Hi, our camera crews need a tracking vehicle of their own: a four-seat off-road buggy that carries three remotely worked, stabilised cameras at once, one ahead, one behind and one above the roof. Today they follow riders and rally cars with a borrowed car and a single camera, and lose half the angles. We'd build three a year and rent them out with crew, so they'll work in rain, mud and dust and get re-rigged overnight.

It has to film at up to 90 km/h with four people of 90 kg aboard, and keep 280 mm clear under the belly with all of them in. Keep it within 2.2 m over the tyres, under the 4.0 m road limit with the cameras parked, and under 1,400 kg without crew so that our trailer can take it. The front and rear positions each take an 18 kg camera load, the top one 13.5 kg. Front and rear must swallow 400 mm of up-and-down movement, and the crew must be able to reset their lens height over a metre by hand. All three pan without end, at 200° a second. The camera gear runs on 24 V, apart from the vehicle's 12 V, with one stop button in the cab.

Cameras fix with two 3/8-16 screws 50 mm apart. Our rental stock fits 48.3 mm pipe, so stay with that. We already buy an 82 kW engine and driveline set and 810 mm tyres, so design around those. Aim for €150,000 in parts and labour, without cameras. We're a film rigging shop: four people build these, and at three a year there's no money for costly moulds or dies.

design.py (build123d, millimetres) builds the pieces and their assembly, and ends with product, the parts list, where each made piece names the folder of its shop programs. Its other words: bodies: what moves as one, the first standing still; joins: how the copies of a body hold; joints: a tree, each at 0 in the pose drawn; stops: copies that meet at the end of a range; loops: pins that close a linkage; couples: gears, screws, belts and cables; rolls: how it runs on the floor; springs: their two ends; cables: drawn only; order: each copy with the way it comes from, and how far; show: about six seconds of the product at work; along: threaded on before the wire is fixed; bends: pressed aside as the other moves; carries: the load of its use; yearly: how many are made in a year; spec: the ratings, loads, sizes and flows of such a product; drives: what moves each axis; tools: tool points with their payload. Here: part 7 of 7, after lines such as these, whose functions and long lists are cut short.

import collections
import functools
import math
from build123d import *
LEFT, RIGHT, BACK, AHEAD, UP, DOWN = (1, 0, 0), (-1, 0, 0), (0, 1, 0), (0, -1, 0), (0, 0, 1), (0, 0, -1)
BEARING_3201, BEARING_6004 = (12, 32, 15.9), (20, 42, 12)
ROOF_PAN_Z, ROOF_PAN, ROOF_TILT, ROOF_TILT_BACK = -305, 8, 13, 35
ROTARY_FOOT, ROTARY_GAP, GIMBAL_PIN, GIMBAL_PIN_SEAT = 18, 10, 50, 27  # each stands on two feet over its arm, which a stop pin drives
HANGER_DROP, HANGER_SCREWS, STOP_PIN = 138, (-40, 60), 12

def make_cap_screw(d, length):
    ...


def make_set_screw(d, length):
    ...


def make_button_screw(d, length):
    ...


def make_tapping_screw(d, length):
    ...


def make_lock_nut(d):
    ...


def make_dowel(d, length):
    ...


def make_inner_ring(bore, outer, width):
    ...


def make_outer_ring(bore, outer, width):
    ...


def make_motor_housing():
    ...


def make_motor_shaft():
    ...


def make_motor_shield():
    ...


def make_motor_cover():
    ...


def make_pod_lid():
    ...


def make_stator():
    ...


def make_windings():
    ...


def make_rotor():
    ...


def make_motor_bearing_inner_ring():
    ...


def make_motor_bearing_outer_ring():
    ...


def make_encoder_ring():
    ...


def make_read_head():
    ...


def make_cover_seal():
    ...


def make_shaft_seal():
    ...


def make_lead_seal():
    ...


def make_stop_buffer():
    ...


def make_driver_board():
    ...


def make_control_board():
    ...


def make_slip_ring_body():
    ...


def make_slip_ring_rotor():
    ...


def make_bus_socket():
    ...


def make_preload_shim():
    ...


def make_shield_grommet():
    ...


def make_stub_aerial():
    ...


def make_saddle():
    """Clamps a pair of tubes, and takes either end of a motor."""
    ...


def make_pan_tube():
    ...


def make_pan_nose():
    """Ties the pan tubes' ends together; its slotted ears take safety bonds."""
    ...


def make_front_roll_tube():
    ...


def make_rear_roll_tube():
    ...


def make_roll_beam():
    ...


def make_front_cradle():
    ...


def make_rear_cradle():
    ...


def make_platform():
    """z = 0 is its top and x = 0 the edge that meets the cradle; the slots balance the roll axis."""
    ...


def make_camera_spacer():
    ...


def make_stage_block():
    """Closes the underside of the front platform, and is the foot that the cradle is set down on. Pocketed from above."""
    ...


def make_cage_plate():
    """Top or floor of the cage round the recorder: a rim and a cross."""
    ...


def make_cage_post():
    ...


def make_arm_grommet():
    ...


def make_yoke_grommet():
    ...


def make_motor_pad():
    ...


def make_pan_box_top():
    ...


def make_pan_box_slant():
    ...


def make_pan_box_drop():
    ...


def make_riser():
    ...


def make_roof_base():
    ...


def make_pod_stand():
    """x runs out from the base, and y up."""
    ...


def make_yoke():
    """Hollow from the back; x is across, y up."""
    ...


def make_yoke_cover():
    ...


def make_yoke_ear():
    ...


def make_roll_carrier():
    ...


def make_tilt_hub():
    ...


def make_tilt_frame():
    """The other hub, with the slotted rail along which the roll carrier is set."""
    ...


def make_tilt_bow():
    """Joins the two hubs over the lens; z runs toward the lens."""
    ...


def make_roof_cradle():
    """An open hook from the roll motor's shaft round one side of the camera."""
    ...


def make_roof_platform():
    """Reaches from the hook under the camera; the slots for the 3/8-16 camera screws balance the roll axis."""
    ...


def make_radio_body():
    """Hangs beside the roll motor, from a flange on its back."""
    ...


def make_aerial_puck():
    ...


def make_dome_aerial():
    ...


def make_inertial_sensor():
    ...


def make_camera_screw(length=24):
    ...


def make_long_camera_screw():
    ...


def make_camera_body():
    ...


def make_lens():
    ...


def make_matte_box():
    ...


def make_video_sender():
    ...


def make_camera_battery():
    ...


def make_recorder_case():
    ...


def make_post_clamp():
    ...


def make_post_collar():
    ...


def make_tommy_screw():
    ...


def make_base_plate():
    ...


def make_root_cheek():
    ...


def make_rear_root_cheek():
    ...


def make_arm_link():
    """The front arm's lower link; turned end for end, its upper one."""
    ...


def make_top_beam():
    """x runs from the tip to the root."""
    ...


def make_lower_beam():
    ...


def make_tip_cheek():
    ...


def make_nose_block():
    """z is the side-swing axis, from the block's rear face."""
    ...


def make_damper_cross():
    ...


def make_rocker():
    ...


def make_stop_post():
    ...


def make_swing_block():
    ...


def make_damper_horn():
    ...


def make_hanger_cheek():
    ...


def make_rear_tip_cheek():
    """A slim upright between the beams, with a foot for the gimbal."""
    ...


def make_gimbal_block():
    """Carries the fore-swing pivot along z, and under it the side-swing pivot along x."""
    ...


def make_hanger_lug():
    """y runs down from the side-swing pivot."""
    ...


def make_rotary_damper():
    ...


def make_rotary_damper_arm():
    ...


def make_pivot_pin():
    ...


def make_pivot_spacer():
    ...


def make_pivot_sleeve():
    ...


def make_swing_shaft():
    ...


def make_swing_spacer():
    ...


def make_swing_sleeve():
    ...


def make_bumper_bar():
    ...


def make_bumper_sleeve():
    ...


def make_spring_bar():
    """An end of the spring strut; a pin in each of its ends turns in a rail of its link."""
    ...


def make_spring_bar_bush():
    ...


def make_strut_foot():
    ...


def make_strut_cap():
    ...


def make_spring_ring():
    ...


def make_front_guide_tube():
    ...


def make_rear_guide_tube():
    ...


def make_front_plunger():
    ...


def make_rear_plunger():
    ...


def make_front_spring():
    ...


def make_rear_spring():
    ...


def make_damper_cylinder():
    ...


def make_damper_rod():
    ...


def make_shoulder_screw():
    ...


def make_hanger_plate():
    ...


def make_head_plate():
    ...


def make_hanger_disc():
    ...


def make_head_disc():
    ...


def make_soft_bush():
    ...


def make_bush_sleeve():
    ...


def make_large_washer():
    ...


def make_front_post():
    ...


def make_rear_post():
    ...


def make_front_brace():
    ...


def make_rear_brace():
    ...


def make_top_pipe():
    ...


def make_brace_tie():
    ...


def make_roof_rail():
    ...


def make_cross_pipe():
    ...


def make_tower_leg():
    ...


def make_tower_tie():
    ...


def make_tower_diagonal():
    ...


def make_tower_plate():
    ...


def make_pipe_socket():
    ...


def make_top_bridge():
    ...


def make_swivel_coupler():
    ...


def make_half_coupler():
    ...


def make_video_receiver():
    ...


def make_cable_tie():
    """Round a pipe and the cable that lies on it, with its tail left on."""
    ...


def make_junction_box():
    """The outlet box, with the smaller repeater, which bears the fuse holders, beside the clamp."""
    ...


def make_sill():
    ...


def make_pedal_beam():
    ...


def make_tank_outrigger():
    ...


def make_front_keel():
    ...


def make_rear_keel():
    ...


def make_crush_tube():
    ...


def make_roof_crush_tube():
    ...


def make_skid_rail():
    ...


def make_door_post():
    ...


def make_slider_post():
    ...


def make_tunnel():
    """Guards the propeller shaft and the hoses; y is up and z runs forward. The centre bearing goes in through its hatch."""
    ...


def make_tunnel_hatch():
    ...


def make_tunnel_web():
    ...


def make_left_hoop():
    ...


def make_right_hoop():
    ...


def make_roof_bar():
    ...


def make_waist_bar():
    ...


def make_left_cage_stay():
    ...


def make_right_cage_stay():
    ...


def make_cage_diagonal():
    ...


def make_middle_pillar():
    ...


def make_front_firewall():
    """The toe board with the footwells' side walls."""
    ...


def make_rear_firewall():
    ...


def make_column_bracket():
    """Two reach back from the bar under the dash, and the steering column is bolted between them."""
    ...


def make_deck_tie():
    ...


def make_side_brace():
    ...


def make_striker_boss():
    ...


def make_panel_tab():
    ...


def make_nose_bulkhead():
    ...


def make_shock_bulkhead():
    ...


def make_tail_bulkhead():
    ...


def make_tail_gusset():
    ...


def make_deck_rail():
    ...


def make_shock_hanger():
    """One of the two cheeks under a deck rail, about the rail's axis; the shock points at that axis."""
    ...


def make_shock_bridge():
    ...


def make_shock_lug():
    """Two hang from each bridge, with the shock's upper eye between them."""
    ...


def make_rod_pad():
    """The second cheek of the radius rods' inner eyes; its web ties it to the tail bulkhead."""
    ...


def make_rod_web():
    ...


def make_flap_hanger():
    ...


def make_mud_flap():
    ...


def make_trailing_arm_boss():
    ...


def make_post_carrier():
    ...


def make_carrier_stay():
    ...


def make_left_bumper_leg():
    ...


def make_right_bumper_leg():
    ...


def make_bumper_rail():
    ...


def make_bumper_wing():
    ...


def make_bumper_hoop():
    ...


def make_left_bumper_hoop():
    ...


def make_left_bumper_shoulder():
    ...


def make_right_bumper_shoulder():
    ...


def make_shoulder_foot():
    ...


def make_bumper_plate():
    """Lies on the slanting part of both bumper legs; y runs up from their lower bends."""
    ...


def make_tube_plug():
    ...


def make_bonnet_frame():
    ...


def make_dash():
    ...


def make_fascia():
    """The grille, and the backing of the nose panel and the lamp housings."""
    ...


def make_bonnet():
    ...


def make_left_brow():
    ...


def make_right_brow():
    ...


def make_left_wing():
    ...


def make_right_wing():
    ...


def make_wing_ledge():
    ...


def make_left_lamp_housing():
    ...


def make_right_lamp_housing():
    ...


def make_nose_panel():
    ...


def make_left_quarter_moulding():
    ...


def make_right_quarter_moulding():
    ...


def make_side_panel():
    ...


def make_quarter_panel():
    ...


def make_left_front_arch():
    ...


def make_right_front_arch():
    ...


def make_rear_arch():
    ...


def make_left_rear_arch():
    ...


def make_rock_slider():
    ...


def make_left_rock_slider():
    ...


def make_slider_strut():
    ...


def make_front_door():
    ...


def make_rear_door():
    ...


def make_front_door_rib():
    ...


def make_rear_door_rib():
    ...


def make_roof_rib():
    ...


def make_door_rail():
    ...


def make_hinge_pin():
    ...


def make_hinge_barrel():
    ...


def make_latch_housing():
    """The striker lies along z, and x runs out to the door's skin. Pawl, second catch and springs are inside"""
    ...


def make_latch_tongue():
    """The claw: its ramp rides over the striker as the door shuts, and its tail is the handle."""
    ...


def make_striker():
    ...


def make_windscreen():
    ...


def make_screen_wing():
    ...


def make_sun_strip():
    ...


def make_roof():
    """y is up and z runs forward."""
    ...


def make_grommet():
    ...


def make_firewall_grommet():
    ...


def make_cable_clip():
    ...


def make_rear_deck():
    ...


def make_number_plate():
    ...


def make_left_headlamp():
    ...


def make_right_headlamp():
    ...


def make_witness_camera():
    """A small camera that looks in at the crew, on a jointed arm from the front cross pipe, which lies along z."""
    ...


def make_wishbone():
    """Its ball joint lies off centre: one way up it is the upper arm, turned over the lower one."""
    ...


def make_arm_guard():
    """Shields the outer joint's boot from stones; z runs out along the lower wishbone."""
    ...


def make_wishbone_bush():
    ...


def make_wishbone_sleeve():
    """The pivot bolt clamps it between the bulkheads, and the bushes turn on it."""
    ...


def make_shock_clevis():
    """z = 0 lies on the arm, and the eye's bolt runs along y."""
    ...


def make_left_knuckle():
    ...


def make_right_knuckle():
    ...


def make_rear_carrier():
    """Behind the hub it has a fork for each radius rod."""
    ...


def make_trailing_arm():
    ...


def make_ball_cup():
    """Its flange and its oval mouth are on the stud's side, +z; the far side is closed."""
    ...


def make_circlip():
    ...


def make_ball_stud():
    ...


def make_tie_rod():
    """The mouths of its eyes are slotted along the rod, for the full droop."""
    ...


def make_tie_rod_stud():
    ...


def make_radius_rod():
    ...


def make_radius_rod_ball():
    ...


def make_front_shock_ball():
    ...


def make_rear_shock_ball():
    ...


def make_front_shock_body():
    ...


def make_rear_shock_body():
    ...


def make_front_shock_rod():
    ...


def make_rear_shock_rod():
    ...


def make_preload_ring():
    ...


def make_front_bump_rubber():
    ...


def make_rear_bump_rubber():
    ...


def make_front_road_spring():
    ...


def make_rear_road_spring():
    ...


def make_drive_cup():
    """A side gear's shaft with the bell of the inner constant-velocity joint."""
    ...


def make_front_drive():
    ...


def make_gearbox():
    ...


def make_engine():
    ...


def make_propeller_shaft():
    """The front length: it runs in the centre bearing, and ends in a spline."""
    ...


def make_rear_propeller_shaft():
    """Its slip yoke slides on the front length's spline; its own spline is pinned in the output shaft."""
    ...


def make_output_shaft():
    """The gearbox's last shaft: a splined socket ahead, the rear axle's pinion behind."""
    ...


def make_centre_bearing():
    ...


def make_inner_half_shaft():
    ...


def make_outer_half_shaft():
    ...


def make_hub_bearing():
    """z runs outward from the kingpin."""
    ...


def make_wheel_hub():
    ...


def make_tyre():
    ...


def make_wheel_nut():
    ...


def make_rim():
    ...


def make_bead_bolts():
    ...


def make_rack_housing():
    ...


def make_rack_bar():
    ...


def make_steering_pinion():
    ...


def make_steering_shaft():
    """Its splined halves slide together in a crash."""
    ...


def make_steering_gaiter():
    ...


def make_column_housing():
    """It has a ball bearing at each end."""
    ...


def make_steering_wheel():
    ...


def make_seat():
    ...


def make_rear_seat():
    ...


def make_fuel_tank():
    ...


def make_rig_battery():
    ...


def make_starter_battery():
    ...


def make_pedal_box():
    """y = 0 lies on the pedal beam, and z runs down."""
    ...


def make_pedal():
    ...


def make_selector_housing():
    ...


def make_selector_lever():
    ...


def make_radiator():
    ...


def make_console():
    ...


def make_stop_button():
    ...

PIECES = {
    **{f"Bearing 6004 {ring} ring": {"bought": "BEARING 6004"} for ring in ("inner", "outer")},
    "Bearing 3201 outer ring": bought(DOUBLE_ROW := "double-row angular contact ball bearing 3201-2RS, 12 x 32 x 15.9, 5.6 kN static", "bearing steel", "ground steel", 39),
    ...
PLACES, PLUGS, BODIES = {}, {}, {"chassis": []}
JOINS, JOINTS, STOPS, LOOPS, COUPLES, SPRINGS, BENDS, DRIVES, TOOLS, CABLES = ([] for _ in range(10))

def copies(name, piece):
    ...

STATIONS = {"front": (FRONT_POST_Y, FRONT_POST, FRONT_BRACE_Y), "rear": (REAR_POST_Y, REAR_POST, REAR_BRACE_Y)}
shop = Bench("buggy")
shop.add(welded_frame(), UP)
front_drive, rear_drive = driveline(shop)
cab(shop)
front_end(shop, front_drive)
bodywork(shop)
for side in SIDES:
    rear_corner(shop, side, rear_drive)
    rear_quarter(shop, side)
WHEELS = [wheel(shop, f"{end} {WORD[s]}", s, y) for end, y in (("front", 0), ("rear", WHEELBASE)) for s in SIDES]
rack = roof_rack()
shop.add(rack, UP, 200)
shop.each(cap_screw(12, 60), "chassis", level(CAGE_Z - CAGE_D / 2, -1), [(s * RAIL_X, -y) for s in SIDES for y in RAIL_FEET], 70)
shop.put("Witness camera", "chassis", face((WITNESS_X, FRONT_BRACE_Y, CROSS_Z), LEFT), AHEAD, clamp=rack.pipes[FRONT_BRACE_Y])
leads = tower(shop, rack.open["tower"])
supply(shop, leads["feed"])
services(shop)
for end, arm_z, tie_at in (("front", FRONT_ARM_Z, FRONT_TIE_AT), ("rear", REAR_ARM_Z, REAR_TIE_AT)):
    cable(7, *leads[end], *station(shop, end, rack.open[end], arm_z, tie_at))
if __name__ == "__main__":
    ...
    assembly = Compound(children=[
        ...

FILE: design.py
        *copies("Sill", make_sill()),  # Sill
        *copies("Front keel", make_front_keel()),  # Front keel
        *copies("Rear keel", make_rear_keel()),  # Rear keel
        *copies("Skid rail", make_skid_rail()),  # Skid rail
        *copies("Tank outrigger", make_tank_outrigger()),  # Tank outrigger
        *copies("Crush tube", make_crush_tube()),  # Crush tube
        *copies("Tunnel web", make_tunnel_web()),  # Tunnel web

        *copies("Tunnel", make_tunnel()),  # Tunnel
        *copies("Front firewall", make_front_firewall()),  # Front firewall
        *copies("Pedal beam", make_pedal_beam()),  # Pedal beam
        *copies("Trailing arm boss", make_trailing_arm_boss()),  # Trailing arm boss
        *copies("Right hoop", make_right_hoop()),  # Right hoop
        *copies("Middle pillar", make_middle_pillar()),  # Middle pillar
        *copies("Roof bar", make_roof_bar()),  # Roof bar
        *copies("Waist bar", make_waist_bar()),  # Waist bar
        *copies("Left hoop", make_left_hoop()),  # Left hoop
        *copies("Roof crush tube", make_roof_crush_tube()),  # Roof crush tube
        *copies("Door post", make_door_post()),  # Door post
        *copies("Slider post", make_slider_post()),  # Slider post
        *copies("Side brace", make_side_brace()),  # Side brace
        *copies("Slider strut", make_slider_strut()),  # Slider strut
        *copies("Rock slider", make_rock_slider()),  # Rock slider
        *copies("Striker boss", make_striker_boss()),  # Striker boss
        *copies("Column bracket", make_column_bracket()),  # Column bracket
        *copies("Flap hanger", make_flap_hanger()),  # Flap hanger
        *copies("Left rock slider", make_left_rock_slider()),  # Left rock slider
        *copies("Right cage stay", make_right_cage_stay()),  # Right cage stay
        *copies("Left cage stay", make_left_cage_stay()),  # Left cage stay
        *copies("Cage diagonal", make_cage_diagonal()),  # Cage diagonal
        *copies("Deck rail", make_deck_rail()),  # Deck rail
        *copies("Shock hanger", make_shock_hanger()),  # Shock hanger
        *copies("Deck tie", make_deck_tie()),  # Deck tie
        *copies("Rear firewall", make_rear_firewall()),  # Rear firewall
        *copies("Tail bulkhead", make_tail_bulkhead()),  # Tail bulkhead
        *copies("Rod web", make_rod_web()),  # Rod web
        *copies("Rod pad", make_rod_pad()),  # Rod pad
        *copies("Tail gusset", make_tail_gusset()),  # Tail gusset
        *copies("Post carrier", make_post_carrier()),  # Post carrier
        *copies("Shock bulkhead", make_shock_bulkhead()),  # Shock bulkhead
        *copies("Nose bulkhead", make_nose_bulkhead()),  # Nose bulkhead
        *copies("Shock bridge", make_shock_bridge()),  # Shock bridge
        *copies("Shock lug", make_shock_lug()),  # Shock lug
        *copies("Bonnet frame", make_bonnet_frame()),  # Bonnet frame
        *copies("Panel tab", make_panel_tab()),  # Panel tab
        *copies("Dash", make_dash()),  # Dash
        *copies("Fascia", make_fascia()),  # Fascia
        *copies("Right bumper leg", make_right_bumper_leg()),  # Right bumper leg
        *copies("Bumper rail", make_bumper_rail()),  # Bumper rail
        *copies("Left bumper leg", make_left_bumper_leg()),  # Left bumper leg
        *copies("Bumper wing", make_bumper_wing()),  # Bumper wing
        *copies("Bumper hoop", make_bumper_hoop()),  # Bumper hoop
        *copies("Shoulder foot", make_shoulder_foot()),  # Shoulder foot
        *copies("Right bumper shoulder", make_right_bumper_shoulder()),  # Right bumper shoulder
        *copies("Left bumper hoop", make_left_bumper_hoop()),  # Left bumper hoop
        *copies("Left bumper shoulder", make_left_bumper_shoulder()),  # Left bumper shoulder
        *copies("Bumper plate", make_bumper_plate()),  # Bumper plate
        *copies("Carrier stay", make_carrier_stay()),  # Carrier stay
        *copies("Firewall grommet", make_firewall_grommet()),  # Firewall grommet
        *copies("Front drive", make_front_drive()),  # Front drive
        *copies("Propeller shaft", make_propeller_shaft()),  # Propeller shaft
        *copies("Centre bearing", make_centre_bearing()),  # Centre bearing
        *copies("Cap screw M10x65", make_cap_screw(10, 65)),  # Cap screw M10x65
        *copies("Rear propeller shaft", make_rear_propeller_shaft()),  # Rear propeller shaft
        *copies("Gearbox", make_gearbox()),  # Gearbox
        *copies("Engine", make_engine()),  # Engine
        *copies("Output shaft", make_output_shaft()),  # Output shaft
        *copies("Dowel 6x50", make_dowel(6, 50)),  # Dowel 6x50
        *copies("Fuel tank", make_fuel_tank()),  # Fuel tank
        *copies("Tunnel hatch", make_tunnel_hatch()),  # Tunnel hatch
        *copies("Tapping screw 4.8x13", make_tapping_screw(4.8, 13)),  # Tapping screw 4.8x13
        *copies("Pedal box", make_pedal_box()),  # Pedal box
        *copies("Pedal", make_pedal()),  # Pedal
        *copies("Starter battery", make_starter_battery()),  # Starter battery
        *copies("Cap screw M8x20", make_cap_screw(8, 20)),  # Cap screw M8x20
        *copies("Rear seat", make_rear_seat()),  # Rear seat
        *copies("Rig battery", make_rig_battery()),  # Rig battery
        *copies("Seat", make_seat()),  # Seat
        *copies("Selector housing", make_selector_housing()),  # Selector housing
        *copies("Selector lever", make_selector_lever()),  # Selector lever
        *copies("Cable clip", make_cable_clip()),  # Cable clip
        *copies("Button screw M5x12", make_button_screw(5, 12)),  # Button screw M5x12
        *copies("Console", make_console()),  # Console
        *copies("Stop button", make_stop_button()),  # Stop button
        *copies("Rack housing", make_rack_housing()),  # Rack housing
        *copies("Rack bar", make_rack_bar()),  # Rack bar
        *copies("Steering pinion", make_steering_pinion()),  # Steering pinion
        *copies("Cap screw M10x20", make_cap_screw(10, 20)),  # Cap screw M10x20
        *copies("Steering gaiter", make_steering_gaiter()),  # Steering gaiter
        *copies("Steering shaft", make_steering_shaft()),  # Steering shaft
        *copies("Column housing", make_column_housing()),  # Column housing
        *copies("Steering wheel", make_steering_wheel()),  # Steering wheel
        *copies("Right knuckle", make_right_knuckle()),  # Right knuckle
        *copies("Hub bearing", make_hub_bearing()),  # Hub bearing
        *copies("Wheel hub", make_wheel_hub()),  # Wheel hub
        *copies("Cap screw M10x35", make_cap_screw(10, 35)),  # Cap screw M10x35
        *copies("Wishbone", make_wishbone()),  # Wishbone
        *copies("Ball cup", make_ball_cup()),  # Ball cup
        *copies("Ball stud", make_ball_stud()),  # Ball stud
        *copies("Circlip", make_circlip()),  # Circlip
        *copies("Wishbone bush", make_wishbone_bush()),  # Wishbone bush
        *copies("Wishbone sleeve", make_wishbone_sleeve()),  # Wishbone sleeve
        *copies("Arm guard", make_arm_guard()),  # Arm guard
        *copies("Cap screw M12x50", make_cap_screw(12, 50)),  # Cap screw M12x50
        *copies("Lock nut M12", make_lock_nut(12)),  # Lock nut M12
        *copies("Shock clevis", make_shock_clevis()),  # Shock clevis
        *copies("Cap screw M12x40", make_cap_screw(12, 40)),  # Cap screw M12x40
        *copies("Drive cup", make_drive_cup()),  # Drive cup
        *copies("Inner half-shaft", make_inner_half_shaft()),  # Inner half-shaft
        *copies("Outer half-shaft", make_outer_half_shaft()),  # Outer half-shaft
        *copies("Cap screw M12x260", make_cap_screw(12, 260)),  # Cap screw M12x260
        *copies("Front shock body", make_front_shock_body()),  # Front shock body
        *copies("Front shock rod", make_front_shock_rod()),  # Front shock rod
        *copies("Front bump rubber", make_front_bump_rubber()),  # Front bump rubber
        *copies("Front shock ball", make_front_shock_ball()),  # Front shock ball
        *copies("Front road spring", make_front_road_spring()),  # Front road spring
        *copies("Preload ring", make_preload_ring()),  # Preload ring
        *copies("Cap screw M12x70", make_cap_screw(12, 70)),  # Cap screw M12x70
        *copies("Tie rod", make_tie_rod()),  # Tie rod
        *copies("Tie rod stud", make_tie_rod_stud()),  # Tie rod stud
        *copies("Left knuckle", make_left_knuckle()),  # Left knuckle
        *copies("Radiator", make_radiator()),  # Radiator
        *copies("Nose panel", make_nose_panel()),  # Nose panel
        *copies("Tube plug", make_tube_plug()),  # Tube plug
        *copies("Right lamp housing", make_right_lamp_housing()),  # Right lamp housing
        *copies("Right headlamp", make_right_headlamp()),  # Right headlamp
        *copies("Cap screw M6x12", make_cap_screw(6, 12)),  # Cap screw M6x12
        *copies("Left lamp housing", make_left_lamp_housing()),  # Left lamp housing
        *copies("Left headlamp", make_left_headlamp()),  # Left headlamp
        *copies("Rear deck", make_rear_deck()),  # Rear deck
        *copies("Side panel", make_side_panel()),  # Side panel
        *copies("Right front arch", make_right_front_arch()),  # Right front arch
        *copies("Wing ledge", make_wing_ledge()),  # Wing ledge
        *copies("Hinge pin", make_hinge_pin()),  # Hinge pin
        *copies("Hinge barrel", make_hinge_barrel()),  # Hinge barrel
        *copies("Front door", make_front_door()),  # Front door
        *copies("Door rail", make_door_rail()),  # Door rail
        *copies("Front door rib", make_front_door_rib()),  # Front door rib
        *copies("Latch housing", make_latch_housing()),  # Latch housing
        *copies("Latch tongue", make_latch_tongue()),  # Latch tongue
        *copies("Rear door", make_rear_door()),  # Rear door
        *copies("Rear door rib", make_rear_door_rib()),  # Rear door rib
        *copies("Striker", make_striker()),  # Striker
        *copies("Mud flap", make_mud_flap()),  # Mud flap
        *copies("Left front arch", make_left_front_arch()),  # Left front arch
        *copies("Bonnet", make_bonnet()),  # Bonnet
        *copies("Right brow", make_right_brow()),  # Right brow
        *copies("Left brow", make_left_brow()),  # Left brow
        *copies("Right wing", make_right_wing()),  # Right wing
        *copies("Screen wing", make_screen_wing()),  # Screen wing
        *copies("Left wing", make_left_wing()),  # Left wing
        *copies("Windscreen", make_windscreen()),  # Windscreen
        *copies("Sun strip", make_sun_strip()),  # Sun strip
        *copies("Number plate", make_number_plate()),  # Number plate
        *copies("Roof", make_roof()),  # Roof
        *copies("Roof rib", make_roof_rib()),  # Roof rib
        *copies("Grommet", make_grommet()),  # Grommet
        *copies("Trailing arm", make_trailing_arm()),  # Trailing arm
        *copies("Rear carrier", make_rear_carrier()),  # Rear carrier
        *copies("Rear shock body", make_rear_shock_body()),  # Rear shock body
        *copies("Rear shock rod", make_rear_shock_rod()),  # Rear shock rod
        *copies("Rear bump rubber", make_rear_bump_rubber()),  # Rear bump rubber
        *copies("Rear shock ball", make_rear_shock_ball()),  # Rear shock ball
        *copies("Rear road spring", make_rear_road_spring()),  # Rear road spring
        *copies("Radius rod", make_radius_rod()),  # Radius rod
        *copies("Radius rod ball", make_radius_rod_ball()),  # Radius rod ball
        *copies("Cap screw M12x80", make_cap_screw(12, 80)),  # Cap screw M12x80
        *copies("Quarter panel", make_quarter_panel()),  # Quarter panel
        *copies("Rear arch", make_rear_arch()),  # Rear arch
        *copies("Right quarter moulding", make_right_quarter_moulding()),  # Right quarter moulding
        *copies("Left rear arch", make_left_rear_arch()),  # Left rear arch
        *copies("Left quarter moulding", make_left_quarter_moulding()),  # Left quarter moulding
        *copies("Tyre", make_tyre()),  # Tyre
        *copies("Rim", make_rim()),  # Rim
        *copies("Bead bolts", make_bead_bolts()),  # Bead bolts
        *copies("Wheel nut", make_wheel_nut()),  # Wheel nut
        *copies("Roof rail", make_roof_rail()),  # Roof rail
        *copies("Half coupler", make_half_coupler()),  # Half coupler
        *copies("Cross pipe", make_cross_pipe()),  # Cross pipe
        *copies("Swivel coupler", make_swivel_coupler()),  # Swivel coupler
        *copies("Cap screw M12x60", make_cap_screw(12, 60)),  # Cap screw M12x60
        *copies("Witness camera", make_witness_camera()),  # Witness camera
        *copies("Tower leg", make_tower_leg()),  # Tower leg
        *copies("Tower tie", make_tower_tie()),  # Tower tie
        *copies("Tower diagonal", make_tower_diagonal()),  # Tower diagonal
        *copies("Tower plate", make_tower_plate()),  # Tower plate
        *copies("Post collar", make_post_collar()),  # Post collar
        *copies("Tommy screw", make_tommy_screw()),  # Tommy screw
        *copies("Cap screw M8x25", make_cap_screw(8, 25)),  # Cap screw M8x25
        *copies("Motor housing", make_motor_housing()),  # Motor housing
        *copies("Motor bearing outer ring", make_motor_bearing_outer_ring()),  # Motor bearing outer ring
        *copies("Motor bearing inner ring", make_motor_bearing_inner_ring()),  # Motor bearing inner ring
        *copies("Stator", make_stator()),  # Stator
        *copies("Windings", make_windings()),  # Windings
        *copies("Motor shaft", make_motor_shaft()),  # Motor shaft
        *copies("Rotor", make_rotor()),  # Rotor
        *copies("Preload shim", make_preload_shim()),  # Preload shim
        *copies("Motor shield", make_motor_shield()),  # Motor shield
        *copies("Shield grommet", make_shield_grommet()),  # Shield grommet
        *copies("Encoder ring", make_encoder_ring()),  # Encoder ring
        *copies("Slip ring body", make_slip_ring_body()),  # Slip ring body
        *copies("Slip ring rotor", make_slip_ring_rotor()),  # Slip ring rotor
        *copies("Driver board", make_driver_board()),  # Driver board
        *copies("Read head", make_read_head()),  # Read head
        *copies("Cover seal", make_cover_seal()),  # Cover seal
        *copies("Cap screw M3x8", make_cap_screw(3, 8)),  # Cap screw M3x8
        *copies("Motor cover", make_motor_cover()),  # Motor cover
        *copies("Bus socket", make_bus_socket()),  # Bus socket
        *copies("Cap screw M4x16", make_cap_screw(4, 16)),  # Cap screw M4x16
        *copies("Dowel 4x10", make_dowel(4, 10)),  # Dowel 4x10
        *copies("Shaft seal", make_shaft_seal()),  # Shaft seal
        *copies("Roof base", make_roof_base()),  # Roof base
        *copies("Cap screw M6x60", make_cap_screw(6, 60)),  # Cap screw M6x60
        *copies("Yoke", make_yoke()),  # Yoke
        *copies("Yoke grommet", make_yoke_grommet()),  # Yoke grommet
        *copies("Cap screw M5x20", make_cap_screw(5, 20)),  # Cap screw M5x20
        *copies("Yoke cover", make_yoke_cover()),  # Yoke cover
        *copies("Lead seal", make_lead_seal()),  # Lead seal
        *copies("Stop buffer", make_stop_buffer()),  # Stop buffer
        *copies("Yoke ear", make_yoke_ear()),  # Yoke ear
        *copies("Button screw M6x8", make_button_screw(6, 8)),  # Button screw M6x8
        *copies("Cap screw M6x20", make_cap_screw(6, 20)),  # Cap screw M6x20
        *copies("Tilt frame", make_tilt_frame()),  # Tilt frame
        *copies("Dowel 8x12", make_dowel(8, 12)),  # Dowel 8x12
        *copies("Tilt hub", make_tilt_hub()),  # Tilt hub
        *copies("Tilt bow", make_tilt_bow()),  # Tilt bow
        *copies("Cap screw M5x16", make_cap_screw(5, 16)),  # Cap screw M5x16
        *copies("Roll carrier", make_roll_carrier()),  # Roll carrier
        *copies("Roof cradle", make_roof_cradle()),  # Roof cradle
        *copies("Roof platform", make_roof_platform()),  # Roof platform
        *copies("Button screw M6x25", make_button_screw(6, 25)),  # Button screw M6x25
        *copies("Inertial sensor", make_inertial_sensor()),  # Inertial sensor
        *copies("Cap screw M3x16", make_cap_screw(3, 16)),  # Cap screw M3x16
        *copies("Radio body", make_radio_body()),  # Radio body
        *copies("Aerial puck", make_aerial_puck()),  # Aerial puck
        *copies("Cap screw M8x30", make_cap_screw(8, 30)),  # Cap screw M8x30
        *copies("Cap screw M6x35", make_cap_screw(6, 35)),  # Cap screw M6x35
        *copies("Pod lid", make_pod_lid()),  # Pod lid
        *copies("Dome aerial", make_dome_aerial()),  # Dome aerial
        *copies("Control board", make_control_board()),  # Control board
        *copies("Cap screw M4x12", make_cap_screw(4, 12)),  # Cap screw M4x12
        *copies("Pod stand", make_pod_stand()),  # Pod stand
        *copies("Lock nut M8", make_lock_nut(8)),  # Lock nut M8
        *copies("Junction box", make_junction_box()),  # Junction box
        *copies("Video receiver", make_video_receiver()),  # Video receiver
        *copies("Front brace", make_front_brace()),  # Front brace
        *copies("Brace tie", make_brace_tie()),  # Brace tie
        *copies("Pipe socket", make_pipe_socket()),  # Pipe socket
        *copies("Front post", make_front_post()),  # Front post
        *copies("Set screw M10x12", make_set_screw(10, 12)),  # Set screw M10x12
        *copies("Arm link", make_arm_link()),  # Arm link
        *copies("Bearing 3201 outer ring", make_outer_ring(*BEARING_3201)),  # Bearing 3201 outer ring
        *copies("Bearing 3201 inner ring", make_inner_ring(*BEARING_3201)),  # Bearing 3201 inner ring
        *copies("Pivot spacer", make_pivot_spacer()),  # Pivot spacer
        *copies("Pivot sleeve", make_pivot_sleeve()),  # Pivot sleeve
        *copies("Spring bar bush", make_spring_bar_bush()),  # Spring bar bush
        *copies("Strut foot", make_strut_foot()),  # Strut foot
        *copies("Front guide tube", make_front_guide_tube()),  # Front guide tube
        *copies("Spring ring", make_spring_ring()),  # Spring ring
        *copies("Spring bar", make_spring_bar()),  # Spring bar
        *copies("Strut cap", make_strut_cap()),  # Strut cap
        *copies("Front plunger", make_front_plunger()),  # Front plunger
        *copies("Front spring", make_front_spring()),  # Front spring
        *copies("Dowel 8x24", make_dowel(8, 24)),  # Dowel 8x24
        *copies("Root cheek", make_root_cheek()),  # Root cheek
        *copies("Bumper bar", make_bumper_bar()),  # Bumper bar
        *copies("Bumper sleeve", make_bumper_sleeve()),  # Bumper sleeve
        *copies("Pivot pin", make_pivot_pin()),  # Pivot pin
        *copies("Lock nut M10", make_lock_nut(10)),  # Lock nut M10
        *copies("Tip cheek", make_tip_cheek()),  # Tip cheek
        *copies("Nose block", make_nose_block()),  # Nose block
        *copies("Bearing 6004 outer ring", make_outer_ring(*BEARING_6004)),  # Bearing 6004 outer ring
        *copies("Bearing 6004 inner ring", make_inner_ring(*BEARING_6004)),  # Bearing 6004 inner ring
        *copies("Swing sleeve", make_swing_sleeve()),  # Swing sleeve
        *copies("Damper cross", make_damper_cross()),  # Damper cross
        *copies("Cap screw M6x25", make_cap_screw(6, 25)),  # Cap screw M6x25
        *copies("Swing shaft", make_swing_shaft()),  # Swing shaft
        *copies("Swing spacer", make_swing_spacer()),  # Swing spacer
        *copies("Swing block", make_swing_block()),  # Swing block
        *copies("Dowel 12x24", make_dowel(12, 24)),  # Dowel 12x24
        *copies("Rocker", make_rocker()),  # Rocker
        *copies("Stop post", make_stop_post()),  # Stop post
        *copies("Cap screw M10x25", make_cap_screw(10, 25)),  # Cap screw M10x25
        *copies("Lock nut M16", make_lock_nut(16)),  # Lock nut M16
        *copies("Hanger cheek", make_hanger_cheek()),  # Hanger cheek
        *copies("Damper horn", make_damper_horn()),  # Damper horn
        *copies("Damper cylinder", make_damper_cylinder()),  # Damper cylinder
        *copies("Damper rod", make_damper_rod()),  # Damper rod
        *copies("Shoulder screw", make_shoulder_screw()),  # Shoulder screw
        *copies("Hanger plate", make_hanger_plate()),  # Hanger plate
        *copies("Base plate", make_base_plate()),  # Base plate
        *copies("Post clamp", make_post_clamp()),  # Post clamp
        *copies("Pan tube", make_pan_tube()),  # Pan tube
        *copies("Saddle", make_saddle()),  # Saddle
        *copies("Pan nose", make_pan_nose()),  # Pan nose
        *copies("Set screw M6x12", make_set_screw(6, 12)),  # Set screw M6x12
        *copies("Roll beam", make_roll_beam()),  # Roll beam
        *copies("Front roll tube", make_front_roll_tube()),  # Front roll tube
        *copies("Front cradle", make_front_cradle()),  # Front cradle
        *copies("Platform", make_platform()),  # Platform
        *copies("Cap screw M6x55", make_cap_screw(6, 55)),  # Cap screw M6x55
        *copies("Lock nut M6", make_lock_nut(6)),  # Lock nut M6
        *copies("Stub aerial", make_stub_aerial()),  # Stub aerial
        *copies("Camera body", make_camera_body()),  # Camera body
        *copies("Lens", make_lens()),  # Lens
        *copies("Matte box", make_matte_box()),  # Matte box
        *copies("Video sender", make_video_sender()),  # Video sender
        *copies("Camera battery", make_camera_battery()),  # Camera battery
        *copies("Stage block", make_stage_block()),  # Stage block
        *copies("Long camera screw", make_long_camera_screw()),  # Long camera screw
        *copies("Head plate", make_head_plate()),  # Head plate
        *copies("Cap screw M6x16", make_cap_screw(6, 16)),  # Cap screw M6x16
        *copies("Soft bush", make_soft_bush()),  # Soft bush
        *copies("Bush sleeve", make_bush_sleeve()),  # Bush sleeve
        *copies("Large washer", make_large_washer()),  # Large washer
        *copies("Cap screw M8x55", make_cap_screw(8, 55)),  # Cap screw M8x55
        *copies("Top bridge", make_top_bridge()),  # Top bridge
        *copies("Cap screw M12x25", make_cap_screw(12, 25)),  # Cap screw M12x25
        *copies("Top pipe", make_top_pipe()),  # Top pipe
        *copies("Cable tie", make_cable_tie()),  # Cable tie
        *copies("Rear brace", make_rear_brace()),  # Rear brace
        *copies("Rear post", make_rear_post()),  # Rear post
        *copies("Lower beam", make_lower_beam()),  # Lower beam
        *copies("Rear guide tube", make_rear_guide_tube()),  # Rear guide tube
        *copies("Rear plunger", make_rear_plunger()),  # Rear plunger
        *copies("Rear spring", make_rear_spring()),  # Rear spring
        *copies("Top beam", make_top_beam()),  # Top beam
        *copies("Rear root cheek", make_rear_root_cheek()),  # Rear root cheek
        *copies("Rear tip cheek", make_rear_tip_cheek()),  # Rear tip cheek
        *copies("Gimbal block", make_gimbal_block()),  # Gimbal block
        *copies("Hanger lug", make_hanger_lug()),  # Hanger lug
        *copies("Hardened dowel 12x50", make_dowel(STOP_PIN, GIMBAL_PIN)),  # Hardened dowel 12x50
        *copies("Rotary damper", make_rotary_damper()),  # Rotary damper
        *copies("Rotary damper arm", make_rotary_damper_arm()),  # Rotary damper arm
        *copies("Set screw M4x6", make_set_screw(4, 6)),  # Set screw M4x6
        *copies("Hanger disc", make_hanger_disc()),  # Hanger disc
        *copies("Pan box top", make_pan_box_top()),  # Pan box top
        *copies("Pan box slant", make_pan_box_slant()),  # Pan box slant
        *copies("Pan box drop", make_pan_box_drop()),  # Pan box drop
        *copies("Riser", make_riser()),  # Riser
        *copies("Motor pad", make_motor_pad()),  # Motor pad
        *copies("Arm grommet", make_arm_grommet()),  # Arm grommet
        *copies("Rear roll tube", make_rear_roll_tube()),  # Rear roll tube
        *copies("Rear cradle", make_rear_cradle()),  # Rear cradle
        *copies("Camera spacer", make_camera_spacer()),  # Camera spacer
        *copies("Cage plate", make_cage_plate()),  # Cage plate
        *copies("Cage post", make_cage_post()),  # Cage post
        *copies("Cap screw M8x35", make_cap_screw(8, 35)),  # Cap screw M8x35
        *copies("Recorder case", make_recorder_case()),  # Recorder case
        *copies("Camera screw", make_camera_screw()),  # Camera screw
        *copies("Head disc", make_head_disc()),  # Head disc
    ])

product = {
    "name": "Camera tracking buggy with isolation arms and stabilised heads",
    "yearly": 3,
    "pieces": PIECES, "bodies": BODIES, "joins": JOINS, "joints": JOINTS, "stops": STOPS, "loops": LOOPS, "couples": COUPLES, "springs": SPRINGS,
    "bends": BENDS, "drives": DRIVES, "tools": TOOLS,
    "rolls": {"along": list(AHEAD), "wheels": WHEELS, "driven_by": "rear left wheel"},
    # Supply: 24 V from the rig battery (isolator and 40 A fuse inside), by the 12 mm cable through the console's contactor to the junction box.
    #   The stop button on the console opens the contactor, which cuts all ten head motors.
    # Each head has a fused 10 A outlet and a 7 mm trunk (24 V and CAN). Sockets, plugs and slip rings bear 10 A.
    #   Hanging heads: trunk, pan motor, slip ring, control pod (controller and radio), roll motor, tilt motor, inertial sensor on the cradle.
    #   Roof head: trunk, control pod, pan motor, slip ring, both tilt motors, roll motor and radio, inertial sensor on the cradle.
    # Each motor (3 A, 8 A peak) has its driver board: three half bridges, 5 V and 3.3 V from the bus, the encoder's read head on SPI.
    #   At rated torque a head draws 5 A from the bus, the roof head 7 A; the controller lets one axis at a time go to its peak.
    #   The heads are balanced and have no brakes; without power, roll and tilt come to rest against rubber stops.
    # Each camera runs from its own battery; the video receivers from 2 A outlets of the junction box.
    # Vehicle: 12 V from the starter battery's fuse box to engine, fuel pump, key switch, steering motor, fan and lamps.
    "cables": CABLES,
    "order": shop.steps,
    "show": [
        {"move": {"output shaft": 215, "front pan": 70, "front tilt": 25, "front lift": -22, "rear lift": 12, "rear pan": -60, "rear tilt": -15, "roof pan": 90, "roof tilt": -90 - ROOF_TILT}, "seconds": 2},
        {"move": {"output shaft": 430, "front pan": -70, "front tilt": -25, "front roll": 45, "front lift": 18, "front side swing": 10, "front fore swing": -8,
                  "rear lift": -15, "rear pan": 60, "rear roll": -15, "rear tilt": 15, "rear side swing": -8, "roof pan": 200, "roof tilt": -80, "roof roll": 60}, "seconds": 2.5},
        {"move": {"output shaft": 590, **{f"{end} {axis}": 0 for end in STATIONS for axis in ("lift", "side swing", "fore swing")},
                  **{f"{head} {axis}": 0 for head in (*STATIONS, "roof") for axis in ("pan", "roll", "tilt")}, "roof pan": 360}, "seconds": 1.5}],
    "carries": [{"on": [f"{seat}-{k}"], "newtons": 900} for seat in ("Seat", "Rear seat") for k in (1, 2)],
    # The mass is an estimate: an 830 kg four-seater and 220 kg of rig, heads and cameras.
    "spec": {"grams": 1050000, "volts": 24},
}
